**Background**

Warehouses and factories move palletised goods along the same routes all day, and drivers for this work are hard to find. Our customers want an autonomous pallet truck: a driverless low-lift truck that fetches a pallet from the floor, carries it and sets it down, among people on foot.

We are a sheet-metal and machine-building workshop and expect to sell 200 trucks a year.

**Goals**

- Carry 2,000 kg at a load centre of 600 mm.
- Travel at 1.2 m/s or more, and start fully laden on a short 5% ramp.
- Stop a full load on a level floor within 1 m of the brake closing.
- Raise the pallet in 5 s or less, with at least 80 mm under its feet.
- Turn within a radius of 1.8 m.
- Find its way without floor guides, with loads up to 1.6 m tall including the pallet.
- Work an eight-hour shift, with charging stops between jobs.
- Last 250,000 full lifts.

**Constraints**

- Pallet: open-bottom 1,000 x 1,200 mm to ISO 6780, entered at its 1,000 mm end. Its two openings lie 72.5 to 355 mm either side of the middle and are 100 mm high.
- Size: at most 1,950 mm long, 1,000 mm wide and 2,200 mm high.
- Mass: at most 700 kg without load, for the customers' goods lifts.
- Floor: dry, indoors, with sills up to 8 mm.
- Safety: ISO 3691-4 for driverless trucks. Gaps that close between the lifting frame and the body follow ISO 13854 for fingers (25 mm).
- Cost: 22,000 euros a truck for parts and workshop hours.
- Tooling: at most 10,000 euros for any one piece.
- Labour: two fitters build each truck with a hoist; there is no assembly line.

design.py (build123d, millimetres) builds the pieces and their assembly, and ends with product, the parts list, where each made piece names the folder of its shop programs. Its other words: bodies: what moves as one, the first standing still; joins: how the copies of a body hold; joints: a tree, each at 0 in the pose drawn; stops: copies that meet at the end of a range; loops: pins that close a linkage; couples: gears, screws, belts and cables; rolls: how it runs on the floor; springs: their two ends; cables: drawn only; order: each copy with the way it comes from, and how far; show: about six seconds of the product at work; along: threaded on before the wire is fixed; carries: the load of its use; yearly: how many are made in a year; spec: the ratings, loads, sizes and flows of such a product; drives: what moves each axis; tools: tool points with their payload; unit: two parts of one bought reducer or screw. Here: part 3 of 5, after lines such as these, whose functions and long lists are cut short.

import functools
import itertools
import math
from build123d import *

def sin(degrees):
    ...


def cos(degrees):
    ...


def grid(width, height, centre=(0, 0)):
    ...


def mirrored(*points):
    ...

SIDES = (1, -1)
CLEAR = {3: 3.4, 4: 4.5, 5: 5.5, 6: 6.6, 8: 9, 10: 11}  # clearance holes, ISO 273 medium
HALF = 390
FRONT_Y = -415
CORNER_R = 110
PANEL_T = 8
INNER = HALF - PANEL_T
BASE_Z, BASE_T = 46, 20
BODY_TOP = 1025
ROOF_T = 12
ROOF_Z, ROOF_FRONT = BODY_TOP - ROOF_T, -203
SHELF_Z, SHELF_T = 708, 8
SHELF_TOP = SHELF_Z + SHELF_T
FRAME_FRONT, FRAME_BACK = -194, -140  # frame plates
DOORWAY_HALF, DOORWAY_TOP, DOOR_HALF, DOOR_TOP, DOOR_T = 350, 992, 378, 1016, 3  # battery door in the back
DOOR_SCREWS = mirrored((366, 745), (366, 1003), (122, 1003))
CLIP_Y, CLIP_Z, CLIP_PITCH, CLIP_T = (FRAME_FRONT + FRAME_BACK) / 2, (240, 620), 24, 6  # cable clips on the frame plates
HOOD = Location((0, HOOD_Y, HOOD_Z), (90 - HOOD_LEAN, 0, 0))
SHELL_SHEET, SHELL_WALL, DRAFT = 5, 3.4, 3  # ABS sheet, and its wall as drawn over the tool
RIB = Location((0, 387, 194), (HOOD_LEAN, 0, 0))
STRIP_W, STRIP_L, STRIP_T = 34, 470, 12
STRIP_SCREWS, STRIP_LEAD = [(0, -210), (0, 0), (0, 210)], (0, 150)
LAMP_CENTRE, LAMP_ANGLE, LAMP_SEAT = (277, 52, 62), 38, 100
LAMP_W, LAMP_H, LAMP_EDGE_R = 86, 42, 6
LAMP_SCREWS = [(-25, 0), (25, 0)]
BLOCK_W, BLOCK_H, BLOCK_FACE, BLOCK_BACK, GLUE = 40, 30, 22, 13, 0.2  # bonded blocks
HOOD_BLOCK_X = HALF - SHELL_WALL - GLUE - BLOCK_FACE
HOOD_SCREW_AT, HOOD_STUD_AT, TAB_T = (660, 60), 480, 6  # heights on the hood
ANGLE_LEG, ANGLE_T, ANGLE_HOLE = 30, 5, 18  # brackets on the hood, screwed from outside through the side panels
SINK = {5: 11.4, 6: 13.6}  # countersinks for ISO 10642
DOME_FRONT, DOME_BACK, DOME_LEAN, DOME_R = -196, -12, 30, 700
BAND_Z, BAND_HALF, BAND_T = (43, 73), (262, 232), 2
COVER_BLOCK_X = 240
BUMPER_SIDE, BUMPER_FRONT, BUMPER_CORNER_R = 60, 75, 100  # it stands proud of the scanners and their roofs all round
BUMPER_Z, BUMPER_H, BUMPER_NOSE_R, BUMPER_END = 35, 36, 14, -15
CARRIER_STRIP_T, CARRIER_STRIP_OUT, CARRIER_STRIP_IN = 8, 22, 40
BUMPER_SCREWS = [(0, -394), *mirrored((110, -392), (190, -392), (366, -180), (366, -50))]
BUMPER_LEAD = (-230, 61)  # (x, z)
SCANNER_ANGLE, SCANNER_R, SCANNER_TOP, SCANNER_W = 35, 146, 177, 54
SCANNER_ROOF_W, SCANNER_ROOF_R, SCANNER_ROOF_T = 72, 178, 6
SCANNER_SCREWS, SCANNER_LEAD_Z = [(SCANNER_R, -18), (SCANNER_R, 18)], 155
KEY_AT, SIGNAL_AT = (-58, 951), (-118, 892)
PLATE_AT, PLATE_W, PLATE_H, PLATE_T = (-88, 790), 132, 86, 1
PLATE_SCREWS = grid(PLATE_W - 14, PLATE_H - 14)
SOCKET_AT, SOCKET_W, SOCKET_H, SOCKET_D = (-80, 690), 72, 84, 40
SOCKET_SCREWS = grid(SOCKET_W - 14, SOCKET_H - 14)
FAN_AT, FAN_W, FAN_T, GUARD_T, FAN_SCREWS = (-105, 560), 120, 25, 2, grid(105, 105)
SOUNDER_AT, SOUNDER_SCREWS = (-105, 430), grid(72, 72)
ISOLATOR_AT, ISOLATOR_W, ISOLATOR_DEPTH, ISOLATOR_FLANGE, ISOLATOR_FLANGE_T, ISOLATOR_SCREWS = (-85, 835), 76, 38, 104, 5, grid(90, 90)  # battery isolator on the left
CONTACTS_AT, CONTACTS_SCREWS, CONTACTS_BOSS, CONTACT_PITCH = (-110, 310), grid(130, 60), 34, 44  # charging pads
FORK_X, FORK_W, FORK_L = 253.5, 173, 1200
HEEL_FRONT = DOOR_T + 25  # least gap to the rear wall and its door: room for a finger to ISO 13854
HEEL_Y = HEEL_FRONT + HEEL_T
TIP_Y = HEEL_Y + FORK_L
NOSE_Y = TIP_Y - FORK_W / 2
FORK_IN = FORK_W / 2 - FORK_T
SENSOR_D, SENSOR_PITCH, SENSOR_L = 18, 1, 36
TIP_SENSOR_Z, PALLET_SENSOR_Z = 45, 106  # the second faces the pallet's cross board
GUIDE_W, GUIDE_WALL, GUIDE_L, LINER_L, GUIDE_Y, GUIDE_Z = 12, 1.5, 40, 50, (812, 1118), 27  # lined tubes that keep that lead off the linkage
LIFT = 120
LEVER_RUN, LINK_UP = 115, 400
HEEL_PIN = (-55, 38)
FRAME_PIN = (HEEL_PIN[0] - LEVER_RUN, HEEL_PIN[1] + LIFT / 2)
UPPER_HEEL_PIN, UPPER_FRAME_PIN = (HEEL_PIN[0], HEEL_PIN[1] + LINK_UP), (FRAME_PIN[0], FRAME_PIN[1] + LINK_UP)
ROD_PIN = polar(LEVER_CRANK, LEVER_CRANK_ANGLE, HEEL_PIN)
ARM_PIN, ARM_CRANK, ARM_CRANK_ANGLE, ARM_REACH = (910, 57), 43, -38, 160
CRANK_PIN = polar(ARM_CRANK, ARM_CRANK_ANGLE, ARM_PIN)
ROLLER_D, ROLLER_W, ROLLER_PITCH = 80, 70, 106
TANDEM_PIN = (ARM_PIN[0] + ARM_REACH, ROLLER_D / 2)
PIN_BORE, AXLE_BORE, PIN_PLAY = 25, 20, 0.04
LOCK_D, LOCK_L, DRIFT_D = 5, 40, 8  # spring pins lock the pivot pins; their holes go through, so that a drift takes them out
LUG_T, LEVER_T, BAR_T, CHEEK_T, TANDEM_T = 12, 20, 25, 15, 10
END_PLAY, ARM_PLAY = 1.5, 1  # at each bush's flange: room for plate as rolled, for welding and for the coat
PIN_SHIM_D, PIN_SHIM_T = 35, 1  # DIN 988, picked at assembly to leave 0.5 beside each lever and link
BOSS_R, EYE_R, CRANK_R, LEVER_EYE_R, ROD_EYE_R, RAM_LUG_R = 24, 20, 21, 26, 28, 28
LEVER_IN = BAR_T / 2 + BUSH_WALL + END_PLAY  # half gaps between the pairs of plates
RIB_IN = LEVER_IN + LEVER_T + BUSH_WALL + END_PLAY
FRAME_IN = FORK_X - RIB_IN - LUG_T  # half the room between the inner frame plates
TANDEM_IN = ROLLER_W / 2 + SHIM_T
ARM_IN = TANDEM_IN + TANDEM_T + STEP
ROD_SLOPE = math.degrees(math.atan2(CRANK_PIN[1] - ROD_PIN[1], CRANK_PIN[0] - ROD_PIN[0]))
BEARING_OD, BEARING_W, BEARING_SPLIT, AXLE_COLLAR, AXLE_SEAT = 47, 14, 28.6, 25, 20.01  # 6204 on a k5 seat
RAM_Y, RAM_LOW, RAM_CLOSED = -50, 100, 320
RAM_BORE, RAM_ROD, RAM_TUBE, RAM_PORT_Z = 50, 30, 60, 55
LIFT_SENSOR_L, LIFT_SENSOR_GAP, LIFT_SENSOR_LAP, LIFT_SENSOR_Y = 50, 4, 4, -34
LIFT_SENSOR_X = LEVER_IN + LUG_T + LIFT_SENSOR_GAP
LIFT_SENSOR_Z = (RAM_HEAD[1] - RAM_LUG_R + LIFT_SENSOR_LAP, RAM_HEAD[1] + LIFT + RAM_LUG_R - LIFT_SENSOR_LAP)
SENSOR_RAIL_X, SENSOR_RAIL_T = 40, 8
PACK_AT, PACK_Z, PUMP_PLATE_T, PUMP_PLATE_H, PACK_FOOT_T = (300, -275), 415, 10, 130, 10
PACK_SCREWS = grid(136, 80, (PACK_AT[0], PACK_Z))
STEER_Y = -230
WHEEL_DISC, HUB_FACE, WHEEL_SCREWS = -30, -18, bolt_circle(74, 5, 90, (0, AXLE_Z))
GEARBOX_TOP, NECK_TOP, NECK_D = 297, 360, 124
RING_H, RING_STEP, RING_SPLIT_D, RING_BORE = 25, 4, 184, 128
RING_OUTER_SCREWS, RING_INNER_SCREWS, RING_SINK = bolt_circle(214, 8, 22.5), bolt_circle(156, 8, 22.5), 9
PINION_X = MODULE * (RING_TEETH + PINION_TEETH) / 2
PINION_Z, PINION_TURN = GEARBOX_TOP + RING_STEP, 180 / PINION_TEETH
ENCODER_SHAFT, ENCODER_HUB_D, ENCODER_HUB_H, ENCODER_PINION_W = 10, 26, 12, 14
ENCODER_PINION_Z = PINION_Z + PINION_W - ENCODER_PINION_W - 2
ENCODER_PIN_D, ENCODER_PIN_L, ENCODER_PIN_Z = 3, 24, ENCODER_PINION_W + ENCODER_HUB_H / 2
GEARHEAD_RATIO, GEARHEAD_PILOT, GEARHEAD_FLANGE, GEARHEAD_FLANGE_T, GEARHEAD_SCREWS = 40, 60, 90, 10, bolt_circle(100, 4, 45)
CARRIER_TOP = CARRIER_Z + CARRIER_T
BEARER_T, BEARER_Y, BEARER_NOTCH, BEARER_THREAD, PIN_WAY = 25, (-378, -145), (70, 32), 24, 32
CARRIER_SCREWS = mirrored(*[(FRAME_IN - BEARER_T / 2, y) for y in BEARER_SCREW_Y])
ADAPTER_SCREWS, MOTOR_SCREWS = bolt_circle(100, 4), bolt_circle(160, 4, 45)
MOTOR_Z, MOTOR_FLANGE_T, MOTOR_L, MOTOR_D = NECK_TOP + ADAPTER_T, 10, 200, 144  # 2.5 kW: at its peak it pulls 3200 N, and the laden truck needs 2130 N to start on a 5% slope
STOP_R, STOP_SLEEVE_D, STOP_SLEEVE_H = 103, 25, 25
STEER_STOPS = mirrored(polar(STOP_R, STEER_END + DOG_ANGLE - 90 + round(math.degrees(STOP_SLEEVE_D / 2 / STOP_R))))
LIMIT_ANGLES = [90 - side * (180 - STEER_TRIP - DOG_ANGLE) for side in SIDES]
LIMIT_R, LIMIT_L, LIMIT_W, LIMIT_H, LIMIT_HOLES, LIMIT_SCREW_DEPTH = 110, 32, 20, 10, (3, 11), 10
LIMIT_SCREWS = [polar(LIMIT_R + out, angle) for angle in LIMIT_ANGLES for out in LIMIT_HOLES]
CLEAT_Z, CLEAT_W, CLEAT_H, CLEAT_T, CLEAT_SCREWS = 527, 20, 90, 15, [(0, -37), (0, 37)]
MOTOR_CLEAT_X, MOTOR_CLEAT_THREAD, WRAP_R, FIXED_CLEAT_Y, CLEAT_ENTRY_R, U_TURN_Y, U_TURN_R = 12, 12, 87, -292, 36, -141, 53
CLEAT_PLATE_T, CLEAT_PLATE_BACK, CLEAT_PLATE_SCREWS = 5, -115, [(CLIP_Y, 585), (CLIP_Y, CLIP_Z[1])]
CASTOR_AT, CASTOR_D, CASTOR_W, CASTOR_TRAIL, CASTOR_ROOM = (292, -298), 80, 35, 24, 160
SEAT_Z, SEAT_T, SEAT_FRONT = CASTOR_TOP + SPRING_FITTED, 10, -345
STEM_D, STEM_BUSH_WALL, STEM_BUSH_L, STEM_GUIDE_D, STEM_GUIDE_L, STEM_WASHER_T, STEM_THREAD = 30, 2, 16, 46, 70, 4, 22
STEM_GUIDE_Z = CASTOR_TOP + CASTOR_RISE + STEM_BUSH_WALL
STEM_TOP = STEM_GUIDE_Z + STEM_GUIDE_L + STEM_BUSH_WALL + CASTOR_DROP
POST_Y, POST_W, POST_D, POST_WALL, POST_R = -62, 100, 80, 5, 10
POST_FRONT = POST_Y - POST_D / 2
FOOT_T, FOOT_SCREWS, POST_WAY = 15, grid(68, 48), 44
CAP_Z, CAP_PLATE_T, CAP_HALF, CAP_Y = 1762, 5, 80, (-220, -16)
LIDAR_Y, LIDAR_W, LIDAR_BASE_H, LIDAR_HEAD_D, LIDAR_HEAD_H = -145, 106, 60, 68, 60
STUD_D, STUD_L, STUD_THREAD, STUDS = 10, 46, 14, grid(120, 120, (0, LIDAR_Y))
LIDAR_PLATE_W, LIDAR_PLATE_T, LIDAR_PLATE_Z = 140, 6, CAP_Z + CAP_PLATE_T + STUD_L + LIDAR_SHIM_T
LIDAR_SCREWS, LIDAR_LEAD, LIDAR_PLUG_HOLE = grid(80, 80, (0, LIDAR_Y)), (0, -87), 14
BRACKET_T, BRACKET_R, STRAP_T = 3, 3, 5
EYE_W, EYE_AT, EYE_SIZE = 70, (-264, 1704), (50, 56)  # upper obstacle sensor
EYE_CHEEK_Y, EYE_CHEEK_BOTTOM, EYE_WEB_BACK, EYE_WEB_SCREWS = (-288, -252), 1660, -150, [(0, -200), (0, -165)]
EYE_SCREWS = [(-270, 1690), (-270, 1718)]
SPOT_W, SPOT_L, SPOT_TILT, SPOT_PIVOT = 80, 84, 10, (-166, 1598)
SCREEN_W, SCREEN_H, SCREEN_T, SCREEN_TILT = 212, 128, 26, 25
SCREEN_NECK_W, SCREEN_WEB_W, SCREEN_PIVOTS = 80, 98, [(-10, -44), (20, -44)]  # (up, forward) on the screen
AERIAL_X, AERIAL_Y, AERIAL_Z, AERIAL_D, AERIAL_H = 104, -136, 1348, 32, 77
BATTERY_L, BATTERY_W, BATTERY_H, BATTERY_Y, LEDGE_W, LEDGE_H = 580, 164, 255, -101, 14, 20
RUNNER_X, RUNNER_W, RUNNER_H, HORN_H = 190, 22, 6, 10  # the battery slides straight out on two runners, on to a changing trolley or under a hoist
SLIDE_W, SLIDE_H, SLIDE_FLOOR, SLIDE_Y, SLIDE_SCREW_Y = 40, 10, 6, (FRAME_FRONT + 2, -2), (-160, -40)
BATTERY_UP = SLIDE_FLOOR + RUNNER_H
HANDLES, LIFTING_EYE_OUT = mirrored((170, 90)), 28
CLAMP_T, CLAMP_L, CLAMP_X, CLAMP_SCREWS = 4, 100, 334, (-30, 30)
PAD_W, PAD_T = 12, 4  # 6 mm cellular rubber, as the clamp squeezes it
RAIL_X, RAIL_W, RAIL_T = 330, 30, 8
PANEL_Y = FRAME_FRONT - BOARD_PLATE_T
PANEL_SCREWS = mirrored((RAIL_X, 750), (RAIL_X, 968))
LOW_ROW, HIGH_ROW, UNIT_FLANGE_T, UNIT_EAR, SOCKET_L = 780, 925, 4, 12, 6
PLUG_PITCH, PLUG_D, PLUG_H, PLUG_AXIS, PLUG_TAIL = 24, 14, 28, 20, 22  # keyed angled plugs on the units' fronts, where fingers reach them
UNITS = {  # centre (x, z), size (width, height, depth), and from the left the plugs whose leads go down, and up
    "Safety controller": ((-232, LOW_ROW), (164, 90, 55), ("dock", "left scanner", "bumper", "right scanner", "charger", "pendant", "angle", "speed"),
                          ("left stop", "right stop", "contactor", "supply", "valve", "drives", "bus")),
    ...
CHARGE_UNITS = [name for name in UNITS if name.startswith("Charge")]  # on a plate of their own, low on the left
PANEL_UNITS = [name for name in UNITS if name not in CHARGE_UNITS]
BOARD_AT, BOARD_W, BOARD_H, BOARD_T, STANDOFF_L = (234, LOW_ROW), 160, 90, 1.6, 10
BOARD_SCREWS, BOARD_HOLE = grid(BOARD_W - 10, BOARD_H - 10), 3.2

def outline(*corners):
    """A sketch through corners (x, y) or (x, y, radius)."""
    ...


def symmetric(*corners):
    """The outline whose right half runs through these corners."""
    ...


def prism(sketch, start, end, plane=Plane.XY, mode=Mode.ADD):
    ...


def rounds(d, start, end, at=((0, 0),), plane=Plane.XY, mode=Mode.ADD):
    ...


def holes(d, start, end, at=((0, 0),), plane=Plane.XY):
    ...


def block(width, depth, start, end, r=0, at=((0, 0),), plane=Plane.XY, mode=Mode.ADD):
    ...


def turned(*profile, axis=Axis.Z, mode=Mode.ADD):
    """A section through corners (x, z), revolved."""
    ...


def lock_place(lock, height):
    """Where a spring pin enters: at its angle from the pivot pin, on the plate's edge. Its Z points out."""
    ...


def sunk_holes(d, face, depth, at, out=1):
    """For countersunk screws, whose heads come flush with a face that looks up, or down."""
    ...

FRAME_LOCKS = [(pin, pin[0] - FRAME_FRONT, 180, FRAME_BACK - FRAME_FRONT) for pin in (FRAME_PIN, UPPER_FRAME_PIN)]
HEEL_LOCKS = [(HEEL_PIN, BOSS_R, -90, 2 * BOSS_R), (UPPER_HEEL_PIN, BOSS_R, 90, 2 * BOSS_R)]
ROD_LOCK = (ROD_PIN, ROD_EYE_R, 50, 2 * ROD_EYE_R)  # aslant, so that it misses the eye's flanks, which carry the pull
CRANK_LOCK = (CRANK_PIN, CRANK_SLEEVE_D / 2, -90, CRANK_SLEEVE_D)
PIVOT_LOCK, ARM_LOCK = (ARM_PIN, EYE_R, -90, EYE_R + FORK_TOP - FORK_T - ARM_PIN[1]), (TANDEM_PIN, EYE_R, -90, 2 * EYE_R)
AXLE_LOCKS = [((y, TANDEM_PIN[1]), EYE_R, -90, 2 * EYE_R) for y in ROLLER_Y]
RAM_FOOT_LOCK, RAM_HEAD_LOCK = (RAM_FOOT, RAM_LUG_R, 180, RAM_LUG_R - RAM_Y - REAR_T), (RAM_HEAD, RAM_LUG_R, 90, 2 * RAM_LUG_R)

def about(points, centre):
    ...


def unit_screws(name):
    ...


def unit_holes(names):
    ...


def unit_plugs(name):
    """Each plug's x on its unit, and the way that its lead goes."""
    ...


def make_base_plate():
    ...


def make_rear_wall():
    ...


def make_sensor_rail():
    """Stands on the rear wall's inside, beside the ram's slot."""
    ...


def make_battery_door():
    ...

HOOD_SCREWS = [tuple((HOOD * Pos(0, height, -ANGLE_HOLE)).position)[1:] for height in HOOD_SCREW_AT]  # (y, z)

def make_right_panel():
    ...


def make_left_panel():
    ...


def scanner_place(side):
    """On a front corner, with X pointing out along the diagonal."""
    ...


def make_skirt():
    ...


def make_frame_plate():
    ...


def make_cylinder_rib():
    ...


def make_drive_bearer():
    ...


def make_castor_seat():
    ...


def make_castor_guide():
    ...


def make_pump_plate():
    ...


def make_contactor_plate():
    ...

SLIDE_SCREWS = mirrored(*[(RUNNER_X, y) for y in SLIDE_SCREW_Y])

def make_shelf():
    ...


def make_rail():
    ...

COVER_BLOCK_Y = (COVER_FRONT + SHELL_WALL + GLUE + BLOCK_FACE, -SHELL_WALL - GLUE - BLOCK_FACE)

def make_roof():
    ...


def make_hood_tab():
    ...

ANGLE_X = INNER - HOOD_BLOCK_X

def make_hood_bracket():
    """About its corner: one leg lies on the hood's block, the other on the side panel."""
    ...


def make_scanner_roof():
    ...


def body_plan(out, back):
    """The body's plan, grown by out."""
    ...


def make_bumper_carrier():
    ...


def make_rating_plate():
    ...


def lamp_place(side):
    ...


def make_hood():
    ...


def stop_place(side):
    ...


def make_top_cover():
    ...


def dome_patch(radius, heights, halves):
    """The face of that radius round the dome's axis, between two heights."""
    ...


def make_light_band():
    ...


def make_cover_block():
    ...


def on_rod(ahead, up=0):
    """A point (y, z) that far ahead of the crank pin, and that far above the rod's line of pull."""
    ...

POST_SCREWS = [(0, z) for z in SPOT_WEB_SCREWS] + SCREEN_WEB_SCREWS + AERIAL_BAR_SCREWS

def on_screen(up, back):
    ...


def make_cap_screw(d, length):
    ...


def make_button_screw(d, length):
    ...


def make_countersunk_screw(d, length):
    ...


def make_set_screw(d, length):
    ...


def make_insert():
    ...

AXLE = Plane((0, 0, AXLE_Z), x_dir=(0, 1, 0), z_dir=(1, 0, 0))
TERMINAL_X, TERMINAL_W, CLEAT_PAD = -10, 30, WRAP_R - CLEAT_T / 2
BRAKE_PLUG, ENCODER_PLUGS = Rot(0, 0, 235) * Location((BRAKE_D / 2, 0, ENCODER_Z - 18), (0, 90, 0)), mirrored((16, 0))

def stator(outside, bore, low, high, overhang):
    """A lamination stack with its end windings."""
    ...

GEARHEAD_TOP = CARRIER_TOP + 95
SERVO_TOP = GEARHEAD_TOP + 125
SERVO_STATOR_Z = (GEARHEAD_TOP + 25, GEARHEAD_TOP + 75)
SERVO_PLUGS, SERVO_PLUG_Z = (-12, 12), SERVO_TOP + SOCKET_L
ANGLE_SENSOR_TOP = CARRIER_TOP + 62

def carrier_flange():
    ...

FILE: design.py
def make_servo_housing():
    with BuildPart() as housing:
        block(60, 60, GEARHEAD_TOP, SERVO_TOP)
        chamfer(housing.edges().filter_by(Axis.Z), 6)
        rounds(14, SERVO_TOP, SERVO_PLUG_Z, [(0, y) for y in SERVO_PLUGS])
        holes(54, GEARHEAD_TOP + 12, SERVO_TOP - 37)
        holes(14.05, GEARHEAD_TOP, SERVO_TOP - 24)
    return housing.part


def make_servo_stator():
    return stator(54, 29, *SERVO_STATOR_Z, 10)


def make_servo_rotor():
    with BuildPart() as rotor:
        rounds(14, GEARHEAD_TOP - 31.9, SERVO_TOP - 24.1)
        rounds(28, *SERVO_STATOR_Z)
    return rotor.part


def make_angle_sensor():
    with BuildPart() as sensor:
        carrier_flange()
        rounds(58, CARRIER_TOP, ANGLE_SENSOR_TOP)
        rounds(14, ANGLE_SENSOR_TOP, ANGLE_SENSOR_TOP + SOCKET_L, ENCODER_PLUGS)
        holes(ENCODER_SHAFT + 0.05, CARRIER_TOP - 3, CARRIER_TOP + 30)
        holes(40, CARRIER_TOP + 30, CARRIER_TOP + 34)
    return sensor.part


def make_angle_sensor_shaft():
    with BuildPart() as shaft:
        rounds(ENCODER_SHAFT, ENCODER_PINION_Z, CARRIER_TOP + 30.1)
        rounds(38, CARRIER_TOP + 30.1, CARRIER_TOP + 33.9)
        holes(ENCODER_PIN_D, -ENCODER_SHAFT, ENCODER_SHAFT, [(0, ENCODER_PINION_Z + ENCODER_PIN_Z)], Plane.YZ)
    return shaft.part


def make_limit_switch():
    with BuildPart() as switch:
        block(LIMIT_L, LIMIT_W, 0, LIMIT_H, 2)
        holes(CLEAR[3], 0, LIMIT_H, [(out, 0) for out in LIMIT_HOLES])
    return switch.part


# ---------------------------------------------------------------- Hydraulics
RAM_NECK, RAM_BASE, RAM_PISTON = 32, 16, 36
RAM_FLOOR, RAM_TOP = RAM_NECK + RAM_BASE, RAM_CLOSED - RAM_NECK - 8
RAM_PORT_X = RAM_TUBE / 2 + 14


def cylinder_eye(z, way):
    width = 2 * LEVER_IN - 2 * ARM_PLAY
    rounds(2 * BOSS_R, -width / 2, width / 2, [(0, z)], Plane.YZ)
    block(width, 30, z, z + way * RAM_NECK)
    holes(PIN_BORE + 0.04, -width / 2, width / 2, [(0, z)], Plane.YZ)


def make_cylinder_barrel():
    with BuildPart() as barrel:
        rounds(RAM_TUBE, RAM_NECK, RAM_TOP)
        chamfer(barrel.edges().filter_by(GeomType.CIRCLE), 2)
        rounds(22, 0, RAM_PORT_X, [(0, RAM_PORT_Z)], Plane.YZ)  # G1/4 port with hose-burst valve
        holes(RAM_BORE, RAM_FLOOR, RAM_FLOOR + RAM_PISTON + LIFT)
        holes(RAM_ROD + 0.1, RAM_FLOOR, RAM_TOP)
        holes(7, 0, RAM_PORT_X, [(0, RAM_PORT_Z)], Plane.YZ)
        cylinder_eye(0, 1)
    return barrel.part


def make_cylinder_wiper():
    with BuildPart() as wiper:
        turned((RAM_ROD / 2 + 0.02, RAM_TOP), (RAM_ROD / 2 + 5, RAM_TOP), (RAM_ROD / 2 + 1, RAM_TOP + 4), (RAM_ROD / 2 + 0.02, RAM_TOP + 4))
    return wiper.part


def make_cylinder_rod():
    with BuildPart() as rod:
        rounds(RAM_ROD, RAM_FLOOR, RAM_CLOSED - RAM_NECK + 2)
        rounds(RAM_BORE - 0.1, RAM_FLOOR + 12, RAM_FLOOR + RAM_PISTON)
        cylinder_eye(RAM_CLOSED, -1)
    return rod.part


PACK_D, TANK_D, TANK_Z, MANIFOLD_H, PACK_PORT_X = 112, 96, -170, 90, -62
PACK_BACK = FRAME_FRONT - PUMP_PLATE_T - PACK_AT[1]
PUMP_TOP = MANIFOLD_H / 2 + 190
PUMP_STUDS = [(-20, 16), (10, 16), (-5, -20)]  # plus, minus, and the plug of contactor and valve


def make_pump_manifold():
    with BuildPart() as manifold:
        block(PACK_D, PACK_D, -MANIFOLD_H / 2, MANIFOLD_H / 2, 8)
        block(90, PACK_BACK, -MANIFOLD_H / 2, MANIFOLD_H / 2, at=[(0, PACK_BACK / 2)])
        block(158, 104, -PACK_BACK, PACK_FOOT_T - PACK_BACK, 8, plane=Plane.XZ)
        holes(CLEAR[10], -PACK_BACK, PACK_FOOT_T - PACK_BACK, about(PACK_SCREWS, (-PACK_AT[0], -PACK_Z)), Plane.XZ)
        rounds(36, 0, PACK_D / 2 + 42, [(-8, 14)], Plane.XZ)  # lowering solenoid
        rounds(14, 0, PACK_D / 2 + 50, [(-8, 14)], Plane.XZ)  # its knob, to lower the forks by hand
        rounds(22, 0, PACK_D / 2 + 22, [(28, -22)], Plane.XZ)  # relief valve
        rounds(22, PACK_PORT_X, 0, [(0, 20)], Plane.YZ)  # G1/4 pressure port
        rounds(60, -MANIFOLD_H / 2 - 60, 0)  # gear pump, in the tank
        holes(7, PACK_PORT_X, -30, [(0, 20)], Plane.YZ)
    return manifold.part

def make_pump_motor():
    with BuildPart() as motor:
        rounds(PACK_D, MANIFOLD_H / 2, PUMP_TOP - 20)
        fillet(motor.edges().group_by(Axis.Z)[-1], 8)
        block(64, 64, PUMP_TOP - 20, PUMP_TOP - SOCKET_L, 6, [(-5, -2)])  # its contactor
        rounds(12, PUMP_TOP - SOCKET_L, PUMP_TOP, PUMP_STUDS)
    return motor.part


def make_oil_tank():
    with BuildPart() as tank:
        turned((0, TANK_Z), (TANK_D / 2, TANK_Z, 15), (TANK_D / 2, -MANIFOLD_H / 2), (TANK_D / 2 - 3, -MANIFOLD_H / 2), (TANK_D / 2 - 3, TANK_Z + 3, 12), (0, TANK_Z + 3))
        rounds(24, TANK_D / 2 - 2, TANK_D / 2 + 16, [(0, -75)], Plane.XZ)  # filler with breather
    return tank.part


# ---------------------------------------------------------------- Sensors, lamps and buttons
def make_bumper():
    with BuildPart() as bumper:
        prism(symmetric((HALF + BUMPER_SIDE, FRONT_Y - BUMPER_FRONT, BUMPER_CORNER_R), (HALF + BUMPER_SIDE, BUMPER_END)), BUMPER_Z, BUMPER_Z + BUMPER_H)
        fillet([e for e in bumper.edges().filter_by(Axis.Z, reverse=True) if e.center().Y < BUMPER_END - 1], BUMPER_NOSE_R)
        prism(body_plan(0.5, 0), BUMPER_Z, BUMPER_Z + BUMPER_H, mode=Mode.SUBTRACT)
        prism(body_plan(CARRIER_STRIP_OUT + 0.1, BUMPER_END), BASE_Z - CARRIER_STRIP_T - 0.1, BASE_Z + 0.1, mode=Mode.SUBTRACT)
    return bumper.part


def make_scanner_body():
    with BuildPart() as scanner:
        block(SCANNER_W, SCANNER_W, SCANNER_TOP - 44, SCANNER_TOP, 5, [(SCANNER_R, 0)])
        holes(5, SCANNER_TOP - 12, SCANNER_TOP, SCANNER_SCREWS)
    return scanner.part


def make_scanner_window():
    with BuildPart() as window:
        rounds(SCANNER_W - 4, SCANNER_TOP - 76, SCANNER_TOP - 44, [(SCANNER_R, 0)])
        fillet(window.edges().group_by(Axis.Z)[0], 4)
    return window.part


def make_lidar_base():
    with BuildPart() as base:
        block(LIDAR_W, LIDAR_W, 0, 26, 14)
        block(LIDAR_W - 8, LIDAR_W - 8, 26, LIDAR_BASE_H, 18)
        fillet(base.edges().group_by(Axis.Z)[-1], 5)
        plug = about([LIDAR_LEAD], (0, -LIDAR_Y))
        rounds(16, 0, 24, plug)  # angled M12 plug
        rounds(LIDAR_PLUG_HOLE - 2, -LIDAR_PLATE_T - 4, 0, plug)
        holes(5, 0, 12, about(LIDAR_SCREWS, (0, -LIDAR_Y)))
    return base.part


def make_lidar_window():
    with BuildPart() as window:
        rounds(LIDAR_HEAD_D, LIDAR_BASE_H, LIDAR_BASE_H + LIDAR_HEAD_H)
    return window.part


def make_lidar_lid():
    with BuildPart() as lid:
        rounds(LIDAR_HEAD_D + 8, LIDAR_BASE_H + LIDAR_HEAD_H, LIDAR_BASE_H + LIDAR_HEAD_H + 5)
        chamfer(lid.edges().group_by(Axis.Z)[-1], 1.5)
    return lid.part


def make_obstacle_sensor():
    (y, z), (depth, height) = EYE_AT, EYE_SIZE
    with BuildPart() as sensor:
        block(depth, height, -EYE_W / 2, EYE_W / 2, 6, [EYE_AT], Plane.YZ)
        block(EYE_W - 14, 20, depth / 2 - y - 1.5, depth / 2 - y, 6, [(0, z - 8)], Plane.XZ, Mode.SUBTRACT)  # window
        for side in SIDES:
            holes(5, side * (EYE_W / 2 - 10), side * EYE_W / 2, EYE_SCREWS, Plane.YZ)
    return sensor.part


SPOT = Location((0, *SPOT_PIVOT), (90 + SPOT_TILT, 0, 0))
SPOT_FACE = 66


def make_spot_lamp():
    """About its pivot, shining along Z."""
    with BuildPart() as lamp:
        block(SPOT_W, SPOT_W - 2, SPOT_FACE - SPOT_L, SPOT_FACE, 18)
        fillet(lamp.edges().group_by(Axis.Z)[0], 6)
        holes(SPOT_W - 12, SPOT_FACE - 3, SPOT_FACE)
        for side in SIDES:
            holes(8, side * (SPOT_W / 2 - 14), side * SPOT_W / 2, plane=Plane.YZ)
    return lamp.part


def make_spot_lens():
    with BuildPart() as lens:
        rounds(SPOT_W - 12, SPOT_FACE - 3, SPOT_FACE + 6)
        fillet(lens.edges().group_by(Axis.Z)[-1], 5.5)
    return lens.part


def make_screen_case():
    with BuildPart() as case:
        block(SCREEN_W, SCREEN_H, -SCREEN_T, 0, 6)
        block(SCREEN_NECK_W, 56, -SCREEN_T - 28, -SCREEN_T, 4, [(0, 5)])
        block(SCREEN_W - 8, SCREEN_H - 8, -1.5, 0, 3, mode=Mode.SUBTRACT)
        for side in SIDES:
            holes(5, side * (SCREEN_NECK_W / 2 - 10), side * SCREEN_NECK_W / 2, SCREEN_PIVOTS, Plane.YZ)
    return case.part


def make_screen_glass():
    with BuildPart() as glass:
        block(SCREEN_W - 10, SCREEN_H - 10, -1.5, 0, 2)
    return glass.part


def make_aerial():
    with BuildPart() as aerial:
        rounds(AERIAL_D, 0, AERIAL_H)
        fillet(aerial.edges().group_by(Axis.Z)[-1], 4)
        rounds(16, -11, 0)
    return aerial.part


def make_panel_nut(thread, across, height):
    with BuildPart() as nut:
        with BuildSketch():
            RegularPolygon(across / 2, 6, major_radius=False)
        extrude(amount=-height)
        holes(thread, -height, 0)
    return nut.part


def make_strip_frame():
    with BuildPart() as frame:
        block(STRIP_W, STRIP_L, 0, STRIP_T - 2, 3)
        block(STRIP_W - 10, STRIP_L - 16, STRIP_T - 4, STRIP_T, 2, mode=Mode.SUBTRACT)
        holes(4, 0, STRIP_T - 5, STRIP_SCREWS)
    return frame.part


def make_strip_lens():
    with BuildPart() as lens:
        block(STRIP_W - 10, STRIP_L - 16, STRIP_T - 4, STRIP_T, 2)
    return lens.part


def lamp_face(width, height, start, crown, mode=Mode.ADD):
    """A block whose front follows the hood's corner."""
    with BuildPart() as face:
        block(width, height, start, crown, 3)
        rounds(2 * (LAMP_SEAT + crown), -height, height, [(0, -LAMP_SEAT)], Plane.XZ, Mode.INTERSECT)
    add(face.part, mode=mode)


def make_corner_lamp_frame():
    with BuildPart() as frame:
        lamp_face(LAMP_W, LAMP_H, 0, 15)
        block(LAMP_W - 14, LAMP_H - 12, 7.5, 20, 3, mode=Mode.SUBTRACT)
        holes(4, 0, 6.5, LAMP_SCREWS)
    return frame.part


def make_corner_lamp_lens():
    with BuildPart() as lens:
        lamp_face(LAMP_W - 14, LAMP_H - 12, 7.5, 15.5)
    return lens.part


def make_band_leds():
    with BuildPart() as leds:
        thicken(dome_patch(DOME_R - SHELL_WALL - GLUE - 2, (BAND_Z[0] + 5, BAND_Z[1] - 8), (215, 215)), amount=2)
    return leds.part


def make_stop_body():
    with BuildPart() as body:
        rounds(29.5, 0, 11)
        fillet(body.edges().group_by(Axis.Z)[-1], 1.2)
        rounds(22, -13, 0)
    return body.part


def make_stop_head():
    with BuildPart() as head:
        turned((0, 11), (9, 11), (9, 20), (20, 20, 1.5), (20, 39, 9.5), (0, 39))
    return head.part


CONTACTS_DEPTH, CONTACTS_TERMINALS = 40, grid(10, 28)


def make_contact_block():
    """Its collar screws onto the button's barrel, behind the panel."""
    with BuildPart() as contacts:
        block(29.5, 29.5, -13, 0, 2)
        block(20, 38, -CONTACTS_DEPTH, -13)
        holes(22, -11, 0)
        holes(6.5, -CONTACTS_DEPTH, 3 - CONTACTS_DEPTH, CONTACTS_TERMINALS)
    return contacts.part


def make_key_switch():
    with BuildPart() as switch:
        rounds(30, 0, 9)
        chamfer(switch.edges().group_by(Axis.Z)[-1], 1.5)
        rounds(22, -13, 0)
        holes(19, 8, 9)
        block(2, 8, 0, 8, mode=Mode.SUBTRACT)
    return switch.part


def make_signal_base():
    with BuildPart() as base:
        rounds(52, 0, 18)
        rounds(22, -20, 0)
        holes(48, 12, 18)
        holes(49.6, 12, 15)
    return base.part


def make_signal_dome():
    with BuildPart() as dome:
        rounds(48, 12, 52)
        rounds(49.6, 12, 15)
        fillet(dome.edges().group_by(Axis.Z)[-1], 12)
    return dome.part


def make_service_socket():
    with BuildPart() as socket:
        block(SOCKET_W, SOCKET_H, 0, 3, 5)
        block(SOCKET_W - 28, SOCKET_H - 24, 3, 7, 6)  # lid
        rounds(6, -14, 14, [(SOCKET_H / 2 - 12, 6)], Plane.YZ)
        rounds(SOCKET_D, -26, 0)
        holes(CLEAR[4], 0, 3, SOCKET_SCREWS)
    return socket.part


def make_isolator():
    """Its flange lies on the panel's outside, on z = 0; the terminals are under its cover inside."""
    with BuildPart() as isolator:
        block(ISOLATOR_FLANGE, ISOLATOR_FLANGE, 0, ISOLATOR_FLANGE_T, 7)
        block(ISOLATOR_W, ISOLATOR_W, -ISOLATOR_DEPTH, 0, 6)
        rounds(72, ISOLATOR_FLANGE_T, ISOLATOR_FLANGE_T + 10)
        holes(60, ISOLATOR_FLANGE_T, ISOLATOR_FLANGE_T + 10)
        holes(CLEAR[5], 0, ISOLATOR_FLANGE_T, ISOLATOR_SCREWS)
    return isolator.part


def make_isolator_knob():
    with BuildPart() as knob:
        block(14, 56, 0, 32, 5)
        fillet(knob.edges().group_by(Axis.Z)[-1], 3)
        rounds(60, 0, 12)
        holes(8, -7, 7, [(16, 21)], Plane.YZ)  # for a padlock
    return knob.part


def make_photo_sensor():
    """Its face lies on z = 0 and looks along Z."""
    with BuildPart() as sensor:
        rounds(SENSOR_D, -SENSOR_L, 0)
        chamfer(sensor.edges().filter_by(GeomType.CIRCLE), 1)
        holes(13, -1, 0)
    return sensor.part


def make_lift_sensor():
    with BuildPart() as sensor:
        rounds(SENSOR_D, -LIFT_SENSOR_L, 0)
        chamfer(sensor.edges().filter_by(GeomType.CIRCLE), 1)
    return sensor.part


def make_charge_plate():
    with BuildPart() as plate:
        block(150, 80, 0, 10, 6)
        rounds(CONTACTS_BOSS, -14, 0)
        holes(CLEAR[5], 0, 10, CONTACTS_SCREWS)
    return plate.part


def make_charge_contact(length, width):
    with BuildPart() as contact:
        block(length, width, 10, 15, 3)
        chamfer(contact.edges().group_by(Axis.Z)[-1], 2)
    return contact.part


def make_fan():
    with BuildPart() as fan:
        block(FAN_W, FAN_W, 0, FAN_T, 6)
        holes(FAN_W - 6, 0, FAN_T)
        rounds(42, 0, FAN_T - 2)
        with Locations((0, 0, 12)), PolarLocations(38, 7):
            Box(42, 24, 1.5, rotation=(35, 0, 0))
        holes(CLEAR[4], 0, FAN_T, FAN_SCREWS)
    return fan.part


def make_fan_guard():
    with BuildPart() as guard:
        with BuildSketch():
            for radius in range(58, 9, -8):
                Circle(radius)
                Circle(radius - 2, mode=Mode.SUBTRACT)
            for angle in (45, -45):
                Rectangle(FAN_W + 24, 2, rotation=angle)
            with Locations(*FAN_SCREWS):
                Circle(4.5)
        extrude(amount=GUARD_T)
        holes(CLEAR[4], 0, GUARD_T, FAN_SCREWS)
    return guard.part


def make_sounder():
    with BuildPart() as sounder:
        block(86, 86, 0, 4, 7)
        turned((0, 4), (40, 4), (22, 26), (22, 40), (0, 40))
        turned((0, 0), (36, 0), (10, 20), (0, 20), mode=Mode.SUBTRACT)
        holes(CLEAR[4], 0, 4, SOUNDER_SCREWS)
    return sounder.part


# ---------------------------------------------------------------- Battery and control units
BATTERY_CONNECTOR, POLE_PITCH, CONNECTOR_OUT = (ISOLATOR_AT[0] - BATTERY_Y, 200), 28, 22  # (y, z) on its left end: one two-pole plug, pulled off by its handle at the door
BATTERY_BUS, BUS_PLUG_OUT = (-30, 80), 10  # on its right end


def make_battery_case():
    end, (y, z) = BATTERY_L / 2, BATTERY_CONNECTOR
    with BuildPart() as case:
        block(BATTERY_L, BATTERY_W, 0, BATTERY_H, 5)
        block(BATTERY_L + 2 * LEDGE_W, BATTERY_W - 20, 0, LEDGE_H + HORN_H)
        block(LEDGE_W, CLAMP_L + 1, LEDGE_H, LEDGE_H + HORN_H, at=mirrored((end + LEDGE_W / 2, 0)), mode=Mode.SUBTRACT)  # the clamps lie between these horns
        block(BATTERY_L - 6, BATTERY_W - 6, 3, BATTERY_H - 3, 2, mode=Mode.SUBTRACT)
        block(RUNNER_W, BATTERY_W, -RUNNER_H, 0, 5, mirrored((RUNNER_X, 0)))
        chamfer(case.edges().group_by(Axis.Z)[0], 1.5)
        holes(8, BATTERY_H - 3, BATTERY_H, [(-200, 50)])  # pressure vent
        block(64, 50, -end - CONNECTOR_OUT, -end, 4, [BATTERY_CONNECTOR], Plane.YZ)
        block(44, 50, -end - CONNECTOR_OUT, 8 - end - CONNECTOR_OUT, 8, [(y + 46, z)], Plane.YZ)  # the plug's handle
        block(26, 36, -end - CONNECTOR_OUT, 8 - end - CONNECTOR_OUT, 4, [(y + 47, z)], Plane.YZ, Mode.SUBTRACT)
        rounds(18, end, end + BUS_PLUG_OUT, [BATTERY_BUS], Plane.YZ)
        add([Plane((x, BATTERY_W / 2, z), x_dir=(-1, 0, 0), z_dir=(0, 1, 0)) * battery_handle() for x, z in HANDLES])
        add([Rot(0, 0, turn) * Pos(end, 0, BATTERY_H - 10) * battery_eye() for turn in (0, 180)])
    return case.part


def battery_handle():
    """Its bail hangs flat on z = 0, and folds out."""
    with BuildPart() as handle:
        block(120, 70, 2, 12, 15)
        block(100, 50, 2, 12, 5, mode=Mode.SUBTRACT)
        block(70, 24, 0, 14, 3, [(0, 30)])
    return handle.part


def battery_eye():
    """A flange on the battery's end, with two holes for the hooks of a sling."""
    with BuildPart() as eye:
        prism(outline((0, -70), (LIFTING_EYE_OUT, -70, 12), (LIFTING_EYE_OUT, 70, 12), (0, 70)), -8, 0)
        holes(14, -8, 0, [(LIFTING_EYE_OUT / 2, side * 55) for side in SIDES])
    return eye.part


def make_battery_slide():
    """Its groove guides a runner, and its closed end stops it."""
    (front, back), stop = SLIDE_Y, BATTERY_Y - BATTERY_W / 2 - 1
    with BuildPart() as slide:
        block(SLIDE_W, back - front, 0, SLIDE_H, at=[(0, (front + back) / 2)])
        prism(symmetric((RUNNER_W / 2 + 0.5, stop, 4), (RUNNER_W / 2 + 0.5, back - 14), (RUNNER_W / 2 + 6, back)), SLIDE_FLOOR, SLIDE_H, mode=Mode.SUBTRACT)
        sunk_holes(5, SLIDE_FLOOR, SLIDE_FLOOR, [(0, y) for y in SLIDE_SCREW_Y])
    return slide.part


def make_battery_cells():
    with BuildPart() as cells:
        block(34, BATTERY_W - 16, 3, 205, 3, [(35.5 * k, 0) for k in range(-7, 8)])
        block(22, BATTERY_W - 6, 3, BATTERY_H - 3, 2, mirrored((BATTERY_L / 2 - 14, 0)))  # end plates, held by the case
        block(BATTERY_L - 60, 110, 205, 222)  # bus bars under the battery manager
    return cells.part


def make_clamp_pad():
    with BuildPart() as pad:
        block(PAD_W, CLAMP_L, BATTERY_UP + LEDGE_H, BATTERY_UP + LEDGE_H + PAD_T, at=[(BATTERY_L / 2 + 1 + PAD_W / 2, 0)])
    return pad.part


def make_unit(name):
    """A control unit on its flange, with its plugs mated."""
    width, height, depth = UNITS[name][1]
    with BuildPart() as unit:
        block(width, height + 2 * UNIT_EAR, 0, UNIT_FLANGE_T, 4)
        block(width, height, UNIT_FLANGE_T, depth, 4)
        chamfer(unit.edges().group_by(Axis.Z)[-1], 2)
        if name.endswith(("drive", "Computer", "Converter")):  # cooling ribs
            block(4, 12, UNIT_FLANGE_T, depth, at=[(x, side * height / 2) for x in range(18 - width // 2, width // 2 - 14, 12) for side in SIDES], mode=Mode.SUBTRACT)
        for x, way in unit_plugs(name).values():
            rounds(PLUG_D, depth, depth + PLUG_H, [(x, way * (height / 2 - PLUG_TAIL))])
            rounds(PLUG_D - 3, -way * (height / 2 - PLUG_TAIL), -way * height / 2, [(x, depth + PLUG_AXIS)], Plane.XZ)
        holes(CLEAR[4], 0, UNIT_FLANGE_T, unit_screws(name))
    return unit.part


# ---------------------------------------------------------------- Where the pieces lie
def across(x):
    """For a plate drawn in (y, z): its thickness runs from x to the right."""
    return Plane.YZ.offset(x).location


def upright(y):
    """For a plate drawn in (x, z): its thickness runs from y to the front."""
    return Plane.XZ.offset(-y).location


def pair(x, half_gap, thickness=LUG_T):
    return [across(x - half_gap - thickness), across(x + half_gap)]


def facing(x, pin, side=1, angle=90):
    """On a pin's axis, with Z toward that side and X at that angle."""
    return Plane((x, *pin), x_dir=(0, cos(angle), sin(angle)), z_dir=(side, 0, 0)).location


def both_faces(x, half, *pins):
    return [facing(x + side * half, pin, side) for pin in pins for side in SIDES]


def spots(frame, points, z=0, under=False):
    return [frame * Location((x, y, z), (180 if under else 0, 0, 0)) for x, y in points]


def pin_place(x, lock, side=1):
    """For a pin that goes in toward that side."""
    return facing(x, lock[0], side, lock[2])


def locking(x, *locks):
    """Spring pins that cross their pivot pins at x."""
    return [across(x) * lock_place((pin, LOCK_L / 2, angle, length), 0) for pin, _, angle, length in locks]


def along_rod(ahead):
    """On each rod's line of pull, with Z toward the crank pin."""
    return [Location((x, *on_rod(ahead)), (ROD_SLOPE - 90, 0, 0)) for x in FORKS.values()]


def sunk(d):
    """How far a countersunk head lies under the face."""
    return SINK[d] / 2 - 1.12 * d


def flat(groups):
    return [place for places in groups.values() for place in places]


FLOOR = Location()
FORKS = {"right": FORK_X, "left": -FORK_X}
ROLLERS = {f"{hand} {row}": (x, lock) for hand, x in FORKS.items() for row, lock in zip(("inner", "outer"), AXLE_LOCKS)}
CASTORS = dict(zip(FORKS, mirrored(CASTOR_AT)))
DRIVE, RAM, PACK = Pos(0, STEER_Y, 0), Pos(0, RAM_Y, RAM_LOW), Pos(*PACK_AT, PACK_Z)
WHEEL = DRIVE * AXLE.location
GEARHEAD, ANGLE_SENSOR, TURNED = DRIVE * Pos(-PINION_X, 0, 0), DRIVE * Pos(PINION_X, 0, 0), Rot(0, 0, PINION_TURN)
COVER, POST, BAY = Pos(0, 0, BODY_TOP), Pos(0, POST_Y, 0), Pos(0, BATTERY_Y, SHELF_TOP)
BATTERY = BAY * Pos(0, 0, BATTERY_UP)
LIDAR = Pos(0, LIDAR_Y, LIDAR_PLATE_Z + LIDAR_PLATE_T)
RIGHT_SIDE, LEFT_INSIDE = across(HALF), across(-INNER)
KEY, SIGNAL, RATING, SOCKET = (RIGHT_SIDE * Pos(*at) for at in (KEY_AT, SIGNAL_AT, PLATE_AT, SOCKET_AT))
FAN, SOUNDER, CHARGER = LEFT_INSIDE * Pos(*FAN_AT), LEFT_INSIDE * Pos(*SOUNDER_AT), facing(-HALF, CONTACTS_AT, -1, 180)
ISOLATOR = facing(-HALF, ISOLATOR_AT, -1, 180)
STRIP, LAMPS, STOPS = HOOD * RIB, [HOOD * lamp_place(side) for side in SIDES], [COVER * stop_place(side) for side in SIDES]
SCANNERS = [scanner_place(side) for side in SIDES]
PANEL = upright(PANEL_Y)
UNIT_PLACES = {name: PANEL * Pos(*centre) for name, (centre, *_) in UNITS.items()}
BOARD = PANEL * Pos(*BOARD_AT, STANDOFF_L)
HOOD_BLOCKS = [HOOD * Location((side * HOOD_BLOCK_X, z, 0), (0, 0, 90 - 90 * side)) for z in (*HOOD_SCREW_AT, HOOD_STUD_AT) for side in SIDES]
COVER_BLOCKS = [COVER * Location((side * COVER_BLOCK_X, y, 0), (0, 0, turn)) for y, turn in zip(COVER_BLOCK_Y, (-90, 90)) for side in SIDES]
AERIALS = spots(FLOOR, mirrored((AERIAL_X, AERIAL_Y)), AERIAL_Z)

SENSOR_NUT_AF = 24
SENSOR_SEATS = {  # x, z, the y of its face and of its lock nut
    "pallet": (FORK_X, PALLET_SENSOR_Z, HEEL_Y, HEEL_FRONT),
    **{f"{hand} tip": (x, TIP_SENSOR_Z, TIP_Y - 1, NOSE_Y + math.sqrt(FORK_IN**2 - (SENSOR_NUT_AF / 2 / cos(30))**2)) for hand, x in FORKS.items()},
}
SENSORS = {name: [Location((x, face, z), (-90, 0, 0))] for name, (x, z, face, _) in SENSOR_SEATS.items()}
SENSOR_NUTS = {name: [Location((x, nut, z), (-90, 0, 0))] for name, (x, z, _, nut) in SENSOR_SEATS.items()}
LIFT_SENSORS, SENSOR_NUTS["lift"] = ([facing(x, (LIFT_SENSOR_Y, z), -1) for z in LIFT_SENSOR_Z] for x in (LIFT_SENSOR_X, SENSOR_RAIL_X + SENSOR_RAIL_T))
LIMITS = [DRIVE * Rot(0, 0, angle) * Pos(LIMIT_R, 0, CARRIER_TOP) for angle in LIMIT_ANGLES]
CLIP_X, GUIDE_X = FORK_X + RIB_IN + LUG_T, FORK_X + FORK_IN - GUIDE_W / 2
CLIPS = [facing(side * CLIP_X, (CLIP_Y, z), side, 0) for side in SIDES for z in CLIP_Z]
GUIDES = [Location((x, y, GUIDE_Z), (90, 0, 0)) for x, y in mirrored(*[(GUIDE_X, y) for y in GUIDE_Y])]
MOTOR_CLEAT = DRIVE * upright(-CLEAT_PAD) * Pos(MOTOR_CLEAT_X, CLEAT_Z)
FIXED_CLEAT = facing(FRAME_IN - CLEAT_PLATE_T, (FIXED_CLEAT_Y, CLEAT_Z), -1, 180)
CLAMPS = [BAY * Rot(0, 0, turn) for turn in (0, 180)]
STEM_BUSHES = [place for at in CASTORS.values() for place in spots(FLOOR, [at], STEM_GUIDE_Z, under=True) + spots(FLOOR, [at], STEM_GUIDE_Z + STEM_GUIDE_L)]

SHORT_PINS = {"ram foot": [pin_place(0, RAM_FOOT_LOCK)], "ram head": [pin_place(0, RAM_HEAD_LOCK)]}
SPRING_PINS = {"ram foot": locking(-LEVER_IN - LUG_T / 2, RAM_FOOT_LOCK), "ram head": locking(-LEVER_IN - LUG_T / 2, RAM_HEAD_LOCK)}
BUSHES, LEVER_PINS, PIN_SHIMS = {}, {}, {}
for (hand, x), out in zip(FORKS.items(), SIDES):
    BUSHES[f"{hand} lever"] = both_faces(x, LEVER_IN + LEVER_T, FRAME_PIN, HEEL_PIN)
    BUSHES[f"{hand} link"] = both_faces(x, LEVER_IN + LEVER_T, UPPER_FRAME_PIN, UPPER_HEEL_PIN)
    BUSHES[f"{hand} arm"] = both_faces(x, ARM_IN + LEVER_T, ARM_PIN)
    BUSHES[f"{hand} rod"] = both_faces(x, -LEVER_IN, ROD_PIN)  # these two pairs have their flanges inside
    BUSHES[f"{hand} crank"] = both_faces(x, -ARM_IN, CRANK_PIN)
    LEVER_PINS[f"{hand} frame"] = [pin_place(x, lock, out) for lock in FRAME_LOCKS]
    LEVER_PINS[f"{hand} heel"] = [pin_place(x, lock, -out) for lock in HEEL_LOCKS]
    PIN_SHIMS[f"{hand} frame"] = both_faces(x, RIB_IN - PIN_SHIM_T, FRAME_PIN, UPPER_FRAME_PIN)
    PIN_SHIMS[f"{hand} heel"] = both_faces(x, RIB_IN - PIN_SHIM_T, HEEL_PIN, UPPER_HEEL_PIN)
    SPRING_PINS[f"{hand} frame"] = locking(x - out * (RIB_IN + LUG_T / 2), *FRAME_LOCKS)
    SPRING_PINS[f"{hand} heel"] = locking(x + out * (RIB_IN + LUG_T / 2), *HEEL_LOCKS)
    SPRING_PINS[f"{hand} rod"] = locking(x, ROD_LOCK, CRANK_LOCK)
    SPRING_PINS[f"{hand} arm"] = locking(x - ARM_IN - LEVER_T / 2, ARM_LOCK)
    SPRING_PINS[f"{hand} fork"] = locking(x, PIVOT_LOCK)
    SPRING_PINS[f"{hand} tandem"] = [place for side in SIDES for place in locking(x - side * (TANDEM_IN + TANDEM_T / 2), *AXLE_LOCKS)]
TANDEM_BUSHES = [place for x in FORKS.values() for place in both_faces(x, TANDEM_IN + TANDEM_T, TANDEM_PIN)]
LINK = Pos(0, 0, LINK_UP)
LEVER_MIDDLE = ((FRAME_PIN[0] + HEEL_PIN[0]) / 2, (FRAME_PIN[1] + HEEL_PIN[1]) / 2)
LEVER_ANGLE = math.degrees(math.atan2(HEEL_PIN[1] - FRAME_PIN[1], LEVER_RUN))
SPACERS = [up * facing(x, LEVER_MIDDLE, angle=LEVER_ANGLE) for up in (FLOOR, LINK) for x in FORKS.values()]
ROLLER_PLACES = [pin_place(x, lock) for x, lock in ROLLERS.values()]
ROLLER_BEARINGS = [place for x, lock in ROLLERS.values() for place in both_faces(x, ROLLER_W / 2 - BEARING_W, lock[0])]
ROLLER_SHIMS = [place for x, lock in ROLLERS.values() for place in both_faces(x, ROLLER_W / 2, lock[0])]
END_WASHER_T = 2
PINION_PIN = ANGLE_SENSOR * TURNED * across(0) * Pos(0, ENCODER_PINION_Z + ENCODER_PIN_Z, ENCODER_PIN_L / 2)
LEAD_BUSHES = {  # by the piece that they are pressed into
    "Skirt-1": [*[at * Location((CORNER_R - PANEL_T - 0.35, 0, SCANNER_LEAD_Z), (0, -90, 0)) for at in SCANNERS], *spots(upright(FRONT_Y + PANEL_T), [BUMPER_LEAD], under=True)],
    "Post cap-1": spots(FLOOR, [LIDAR_LEAD], CAP_Z + CAP_PLATE_T),
}

SCREWS = {  # standard, diameter, length, places
    "Bumper screw": ("ISO7380", 8, 20, spots(FLOOR, BUMPER_SCREWS, BASE_Z - CARRIER_STRIP_T, under=True)),
    "Stem screw": ("ISO4762", 10, 20, spots(FLOOR, CASTORS.values(), STEM_TOP + STEM_WASHER_T)),
    "Carrier screw": ("ISO4762", 10, 40, spots(DRIVE, CARRIER_SCREWS, CARRIER_TOP)),
    "Power pack screw": ("ISO4762", 10, 20, spots(upright(FRAME_FRONT - PUMP_PLATE_T), PACK_SCREWS, PACK_FOOT_T)),
    "Scanner screw": ("ISO7380", 5, 16, [place for at in SCANNERS for place in spots(at, SCANNER_SCREWS, SCANNER_TOP + SCANNER_ROOF_T)]),
    "Rating plate screw": ("ISO7380", 4, 8, spots(RATING, PLATE_SCREWS, PLATE_T)),
    "Socket screw": ("ISO7380", 4, 8, spots(SOCKET, SOCKET_SCREWS, 3)),
    "Fan screw": ("ISO4762", 4, 35, spots(FAN, FAN_SCREWS, FAN_T + GUARD_T)),
    "Sounder screw": ("ISO7380", 4, 8, spots(SOUNDER, SOUNDER_SCREWS, 4)),
    "Charge plate screw": ("ISO7380", 5, 16, spots(CHARGER, CONTACTS_SCREWS, 10)),
    "Isolator screw": ("ISO7380", 5, 12, spots(ISOLATOR, ISOLATOR_SCREWS, ISOLATOR_FLANGE_T)),
    "Wheel screw": ("ISO4762", 10, 25, spots(DRIVE * across(0), WHEEL_SCREWS, WHEEL_DISC, under=True)),
    "Gear ring screw": ("ISO4762", 8, 25, spots(DRIVE, RING_OUTER_SCREWS, GEARBOX_TOP + RING_H - RING_SINK)),
    "Inner ring screw": ("ISO4762", 8, 40, spots(DRIVE, RING_INNER_SCREWS, CARRIER_TOP)),

    "Adapter screw": ("ISO10642", 8, 25, spots(DRIVE, ADAPTER_SCREWS, MOTOR_Z)),
    "Motor screw": ("ISO4762", 8, 20, spots(DRIVE, MOTOR_SCREWS, MOTOR_Z + MOTOR_FLANGE_T)),
    "Cleat plate screw": ("ISO7380", 5, 16, spots(across(FRAME_IN - CLEAT_PLATE_T), CLEAT_PLATE_SCREWS, under=True)),
    "Fixed cleat screw": ("ISO7380", 5, 20, spots(FIXED_CLEAT, CLEAT_SCREWS, CLEAT_T)),
    "Motor cleat screw": ("ISO7380", 5, 25, spots(MOTOR_CLEAT, CLEAT_SCREWS, CLEAT_T)),
    "Gearhead screw": ("ISO4762", 6, 25, spots(GEARHEAD, GEARHEAD_SCREWS, CARRIER_TOP + GEARHEAD_FLANGE_T)),
    "Angle sensor screw": ("ISO4762", 6, 25, spots(ANGLE_SENSOR, GEARHEAD_SCREWS, CARRIER_TOP + GEARHEAD_FLANGE_T)),
    "Pinion screw": ("ISO7380", 6, 16, spots(GEARHEAD, [(0, 0)], PINION_Z - END_WASHER_T, under=True)),
    "Limit switch screw": ("ISO7380", 3, 16, spots(DRIVE, LIMIT_SCREWS, CARRIER_TOP + LIMIT_H)),
    "Stop screw": ("ISO4762", 10, 40, spots(DRIVE, STEER_STOPS, CARRIER_TOP + STOP_SLEEVE_H)),
    "Hood screw": ("ISO4762", 6, 16, [at * Location((0, 0, -ANGLE_T), (180, 0, 0)) for at in HOOD_BLOCKS[:4]]),
    "Side screw": ("ISO10642", 6, 16, both_faces(0, HALF - sunk(6), *HOOD_SCREWS)),
    "Hood stud": ("ISO4026", 6, 25, [at * Location((0, 0, -13), (180, 0, 0)) for at in HOOD_BLOCKS[4:]]),
    "Strip screw": ("ISO7380", 4, 8, spots(STRIP, STRIP_SCREWS, -SHELL_WALL, under=True)),
    "Lamp screw": ("ISO7380", 4, 8, [place for at in LAMPS for place in spots(at, LAMP_SCREWS, -SHELL_WALL, under=True)]),
    "Cover screw": ("ISO4762", 6, 20, [at * Location((0, 0, -ROOF_T), (180, 0, 0)) for at in COVER_BLOCKS]),
    "Post screw": ("ISO4762", 10, 25, spots(POST, FOOT_SCREWS, ROOF_Z, under=True)),
    "Lower stud screw": ("ISO4762", 5, 16, spots(FLOOR, STUDS, CAP_Z, under=True)),
    "Upper stud screw": ("ISO4762", 5, 16, spots(FLOOR, STUDS, LIDAR_PLATE_Z + LIDAR_PLATE_T)),
    "Lidar screw": ("ISO4762", 5, 16, spots(FLOOR, LIDAR_SCREWS, LIDAR_PLATE_Z, under=True)),
    "Sensor bracket screw": ("ISO7380", 5, 10, spots(FLOOR, EYE_WEB_SCREWS, CAP_Z - STRAP_T, under=True)),
    "Bracket screw": ("ISO7380", 5, 8, spots(upright(POST_FRONT), POST_SCREWS, BRACKET_T)),
    "Obstacle sensor screw": ("ISO7380", 5, 12, both_faces(0, EYE_W / 2 + BRACKET_T, *EYE_SCREWS)),
    "Spot lamp screw": ("ISO7380", 8, 16, both_faces(0, SPOT_W / 2 + BRACKET_T, SPOT_PIVOT)),
    "Screen screw": ("ISO7380", 5, 12, both_faces(0, SCREEN_NECK_W / 2 + BRACKET_T, *[on_screen(*pivot) for pivot in SCREEN_PIVOTS])),
    "Battery clamp screw": ("ISO4762", 8, 12, spots(BAY, mirrored(*[(CLAMP_X, y) for y in CLAMP_SCREWS]), CLAMP_T)),
    "Slide screw": ("ISO10642", 5, 12, spots(FLOOR, SLIDE_SCREWS, SHELF_TOP + SLIDE_FLOOR - sunk(5))),
    "Door screw": ("ISO7380", 6, 16, spots(upright(DOOR_T), DOOR_SCREWS, under=True)),
    "Clip screw": ("ISO7380", 5, 16, [at * Pos(0, 0, CLIP_T) for at in CLIPS]),
    "Electrical plate screw": ("ISO4762", 6, 16, spots(PANEL, PANEL_SCREWS)),
    "Unit screw": ("ISO4762", 4, 10, spots(PANEL, unit_holes(PANEL_UNITS), UNIT_FLANGE_T)),
    "Charge unit screw": ("ISO4762", 4, 10, spots(PANEL, unit_holes(CHARGE_UNITS), UNIT_FLANGE_T)),
    "Board screw": ("ISO4762", 3, 6, spots(BOARD, BOARD_SCREWS, BOARD_T)),
}


def screws(name):
    standard, d, length, places = SCREWS[name]
    make = {"ISO4762": make_cap_screw, "ISO7380": make_button_screw, "ISO10642": make_countersunk_screw, "ISO4026": make_set_screw}[standard]
    return many(places, make(d, length))


def many(places, piece):
    return [place * piece for place in places]


if __name__ == "__main__":
    assembly = Compound(children=[
        Pos(0, 0, BASE_Z) * make_base_plate(),  # Base plate-1
        upright(0) * make_rear_wall(),  # Rear wall-1
        across(SENSOR_RAIL_X) * make_sensor_rail(),  # Sensor rail-1
        upright(DOOR_T) * make_battery_door(),  # Battery door-1
        across(INNER) * make_right_panel(),  # Right panel-1
        across(-HALF) * make_left_panel(),  # Left panel-1
        FLOOR * make_skirt(),  # Skirt-1
        *many([place for x in FORKS.values() for place in pair(x, RIB_IN)], make_frame_plate()),  # Frame plate
        *many(pair(0, LEVER_IN), make_cylinder_rib()),  # Cylinder rib
        *many([across(FRAME_IN - BEARER_T), across(-FRAME_IN)], make_drive_bearer()),  # Drive bearer
        *many([Pos(0, 0, SEAT_Z), Location((0, 0, SEAT_Z + SEAT_T), (0, 180, 0))], make_castor_seat()),  # Castor seat
        *many(spots(FLOOR, CASTORS.values(), STEM_GUIDE_Z), make_castor_guide()),  # Castor guide
        upright(FRAME_FRONT) * make_pump_plate(),  # Pump plate-1
        upright(FRAME_FRONT) * make_contactor_plate(),  # Contactor plate-1
        Pos(0, 0, SHELF_Z) * make_shelf(),  # Shelf-1
        *many(spots(upright(FRAME_FRONT + RAIL_T), mirrored((RAIL_X, 0))), make_rail()),  # Rail
        Pos(0, 0, ROOF_Z) * make_roof(),  # Roof-1
        *many([at * Pos(0, 0, -TAB_T) for at in HOOD_BLOCKS[4:]], make_hood_tab()),  # Hood tab
        *many([at * Plane((ANGLE_X, 0, 0), x_dir=(-1, 0, 0), z_dir=(0, -1, 0)).location for at in HOOD_BLOCKS[:4]], make_hood_bracket()),  # Hood bracket
        *many([at * Pos(0, 0, SCANNER_TOP) for at in SCANNERS], make_scanner_roof()),  # Scanner roof
        Pos(0, 0, BASE_Z - CARRIER_STRIP_T) * make_bumper_carrier(),  # Bumper carrier-1
        FLOOR * make_bumper(),  # Bumper-1
        *many(SCANNERS, make_scanner_body()),  # Scanner
        *many(SCANNERS, make_scanner_window()),  # Scanner window
        RATING * make_rating_plate(),  # Rating plate-1
        SOCKET * make_service_socket(),  # Service socket-1
        KEY * make_key_switch(),  # Key switch-1
        SIGNAL * make_signal_base(),  # Signal lamp-1
        SIGNAL * make_signal_dome(),  # Signal lamp dome-1
        SIGNAL * Pos(0, 0, -PANEL_T) * make_panel_nut(22, 27, 5),  # Signal lamp nut-1
        FAN * make_fan(),  # Fan-1
        FAN * Pos(0, 0, FAN_T) * make_fan_guard(),  # Fan guard-1
        SOUNDER * make_sounder(),  # Sounder-1
        CHARGER * make_charge_plate(),  # Charge plate-1
        *many(spots(CHARGER, [(0, side * CONTACT_PITCH / 2) for side in SIDES]), make_charge_contact(110, 22)),  # Charge contact
        CHARGER * make_charge_contact(40, 8),  # Pilot contact-1
        ISOLATOR * make_isolator(),  # Isolator-1
        ISOLATOR * Pos(0, 0, ISOLATOR_FLANGE_T) * make_isolator_knob(),  # Isolator knob-1
        HOOD * make_hood(),  # Hood-1
        COVER * make_top_cover(),  # Top cover-1
        *many(HOOD_BLOCKS + COVER_BLOCKS, make_cover_block()),  # Cover block
        *many([at * Rot(180, 0, 0) for at in HOOD_BLOCKS + COVER_BLOCKS], make_insert()),  # Insert
        STRIP * make_strip_frame(),  # Light strip-1
        STRIP * make_strip_lens(),  # Light strip lens-1
        *many(LAMPS, make_corner_lamp_frame()),  # Corner lamp
        *many(LAMPS, make_corner_lamp_lens()),  # Corner lamp lens
        COVER * make_light_band(),  # Light band-1
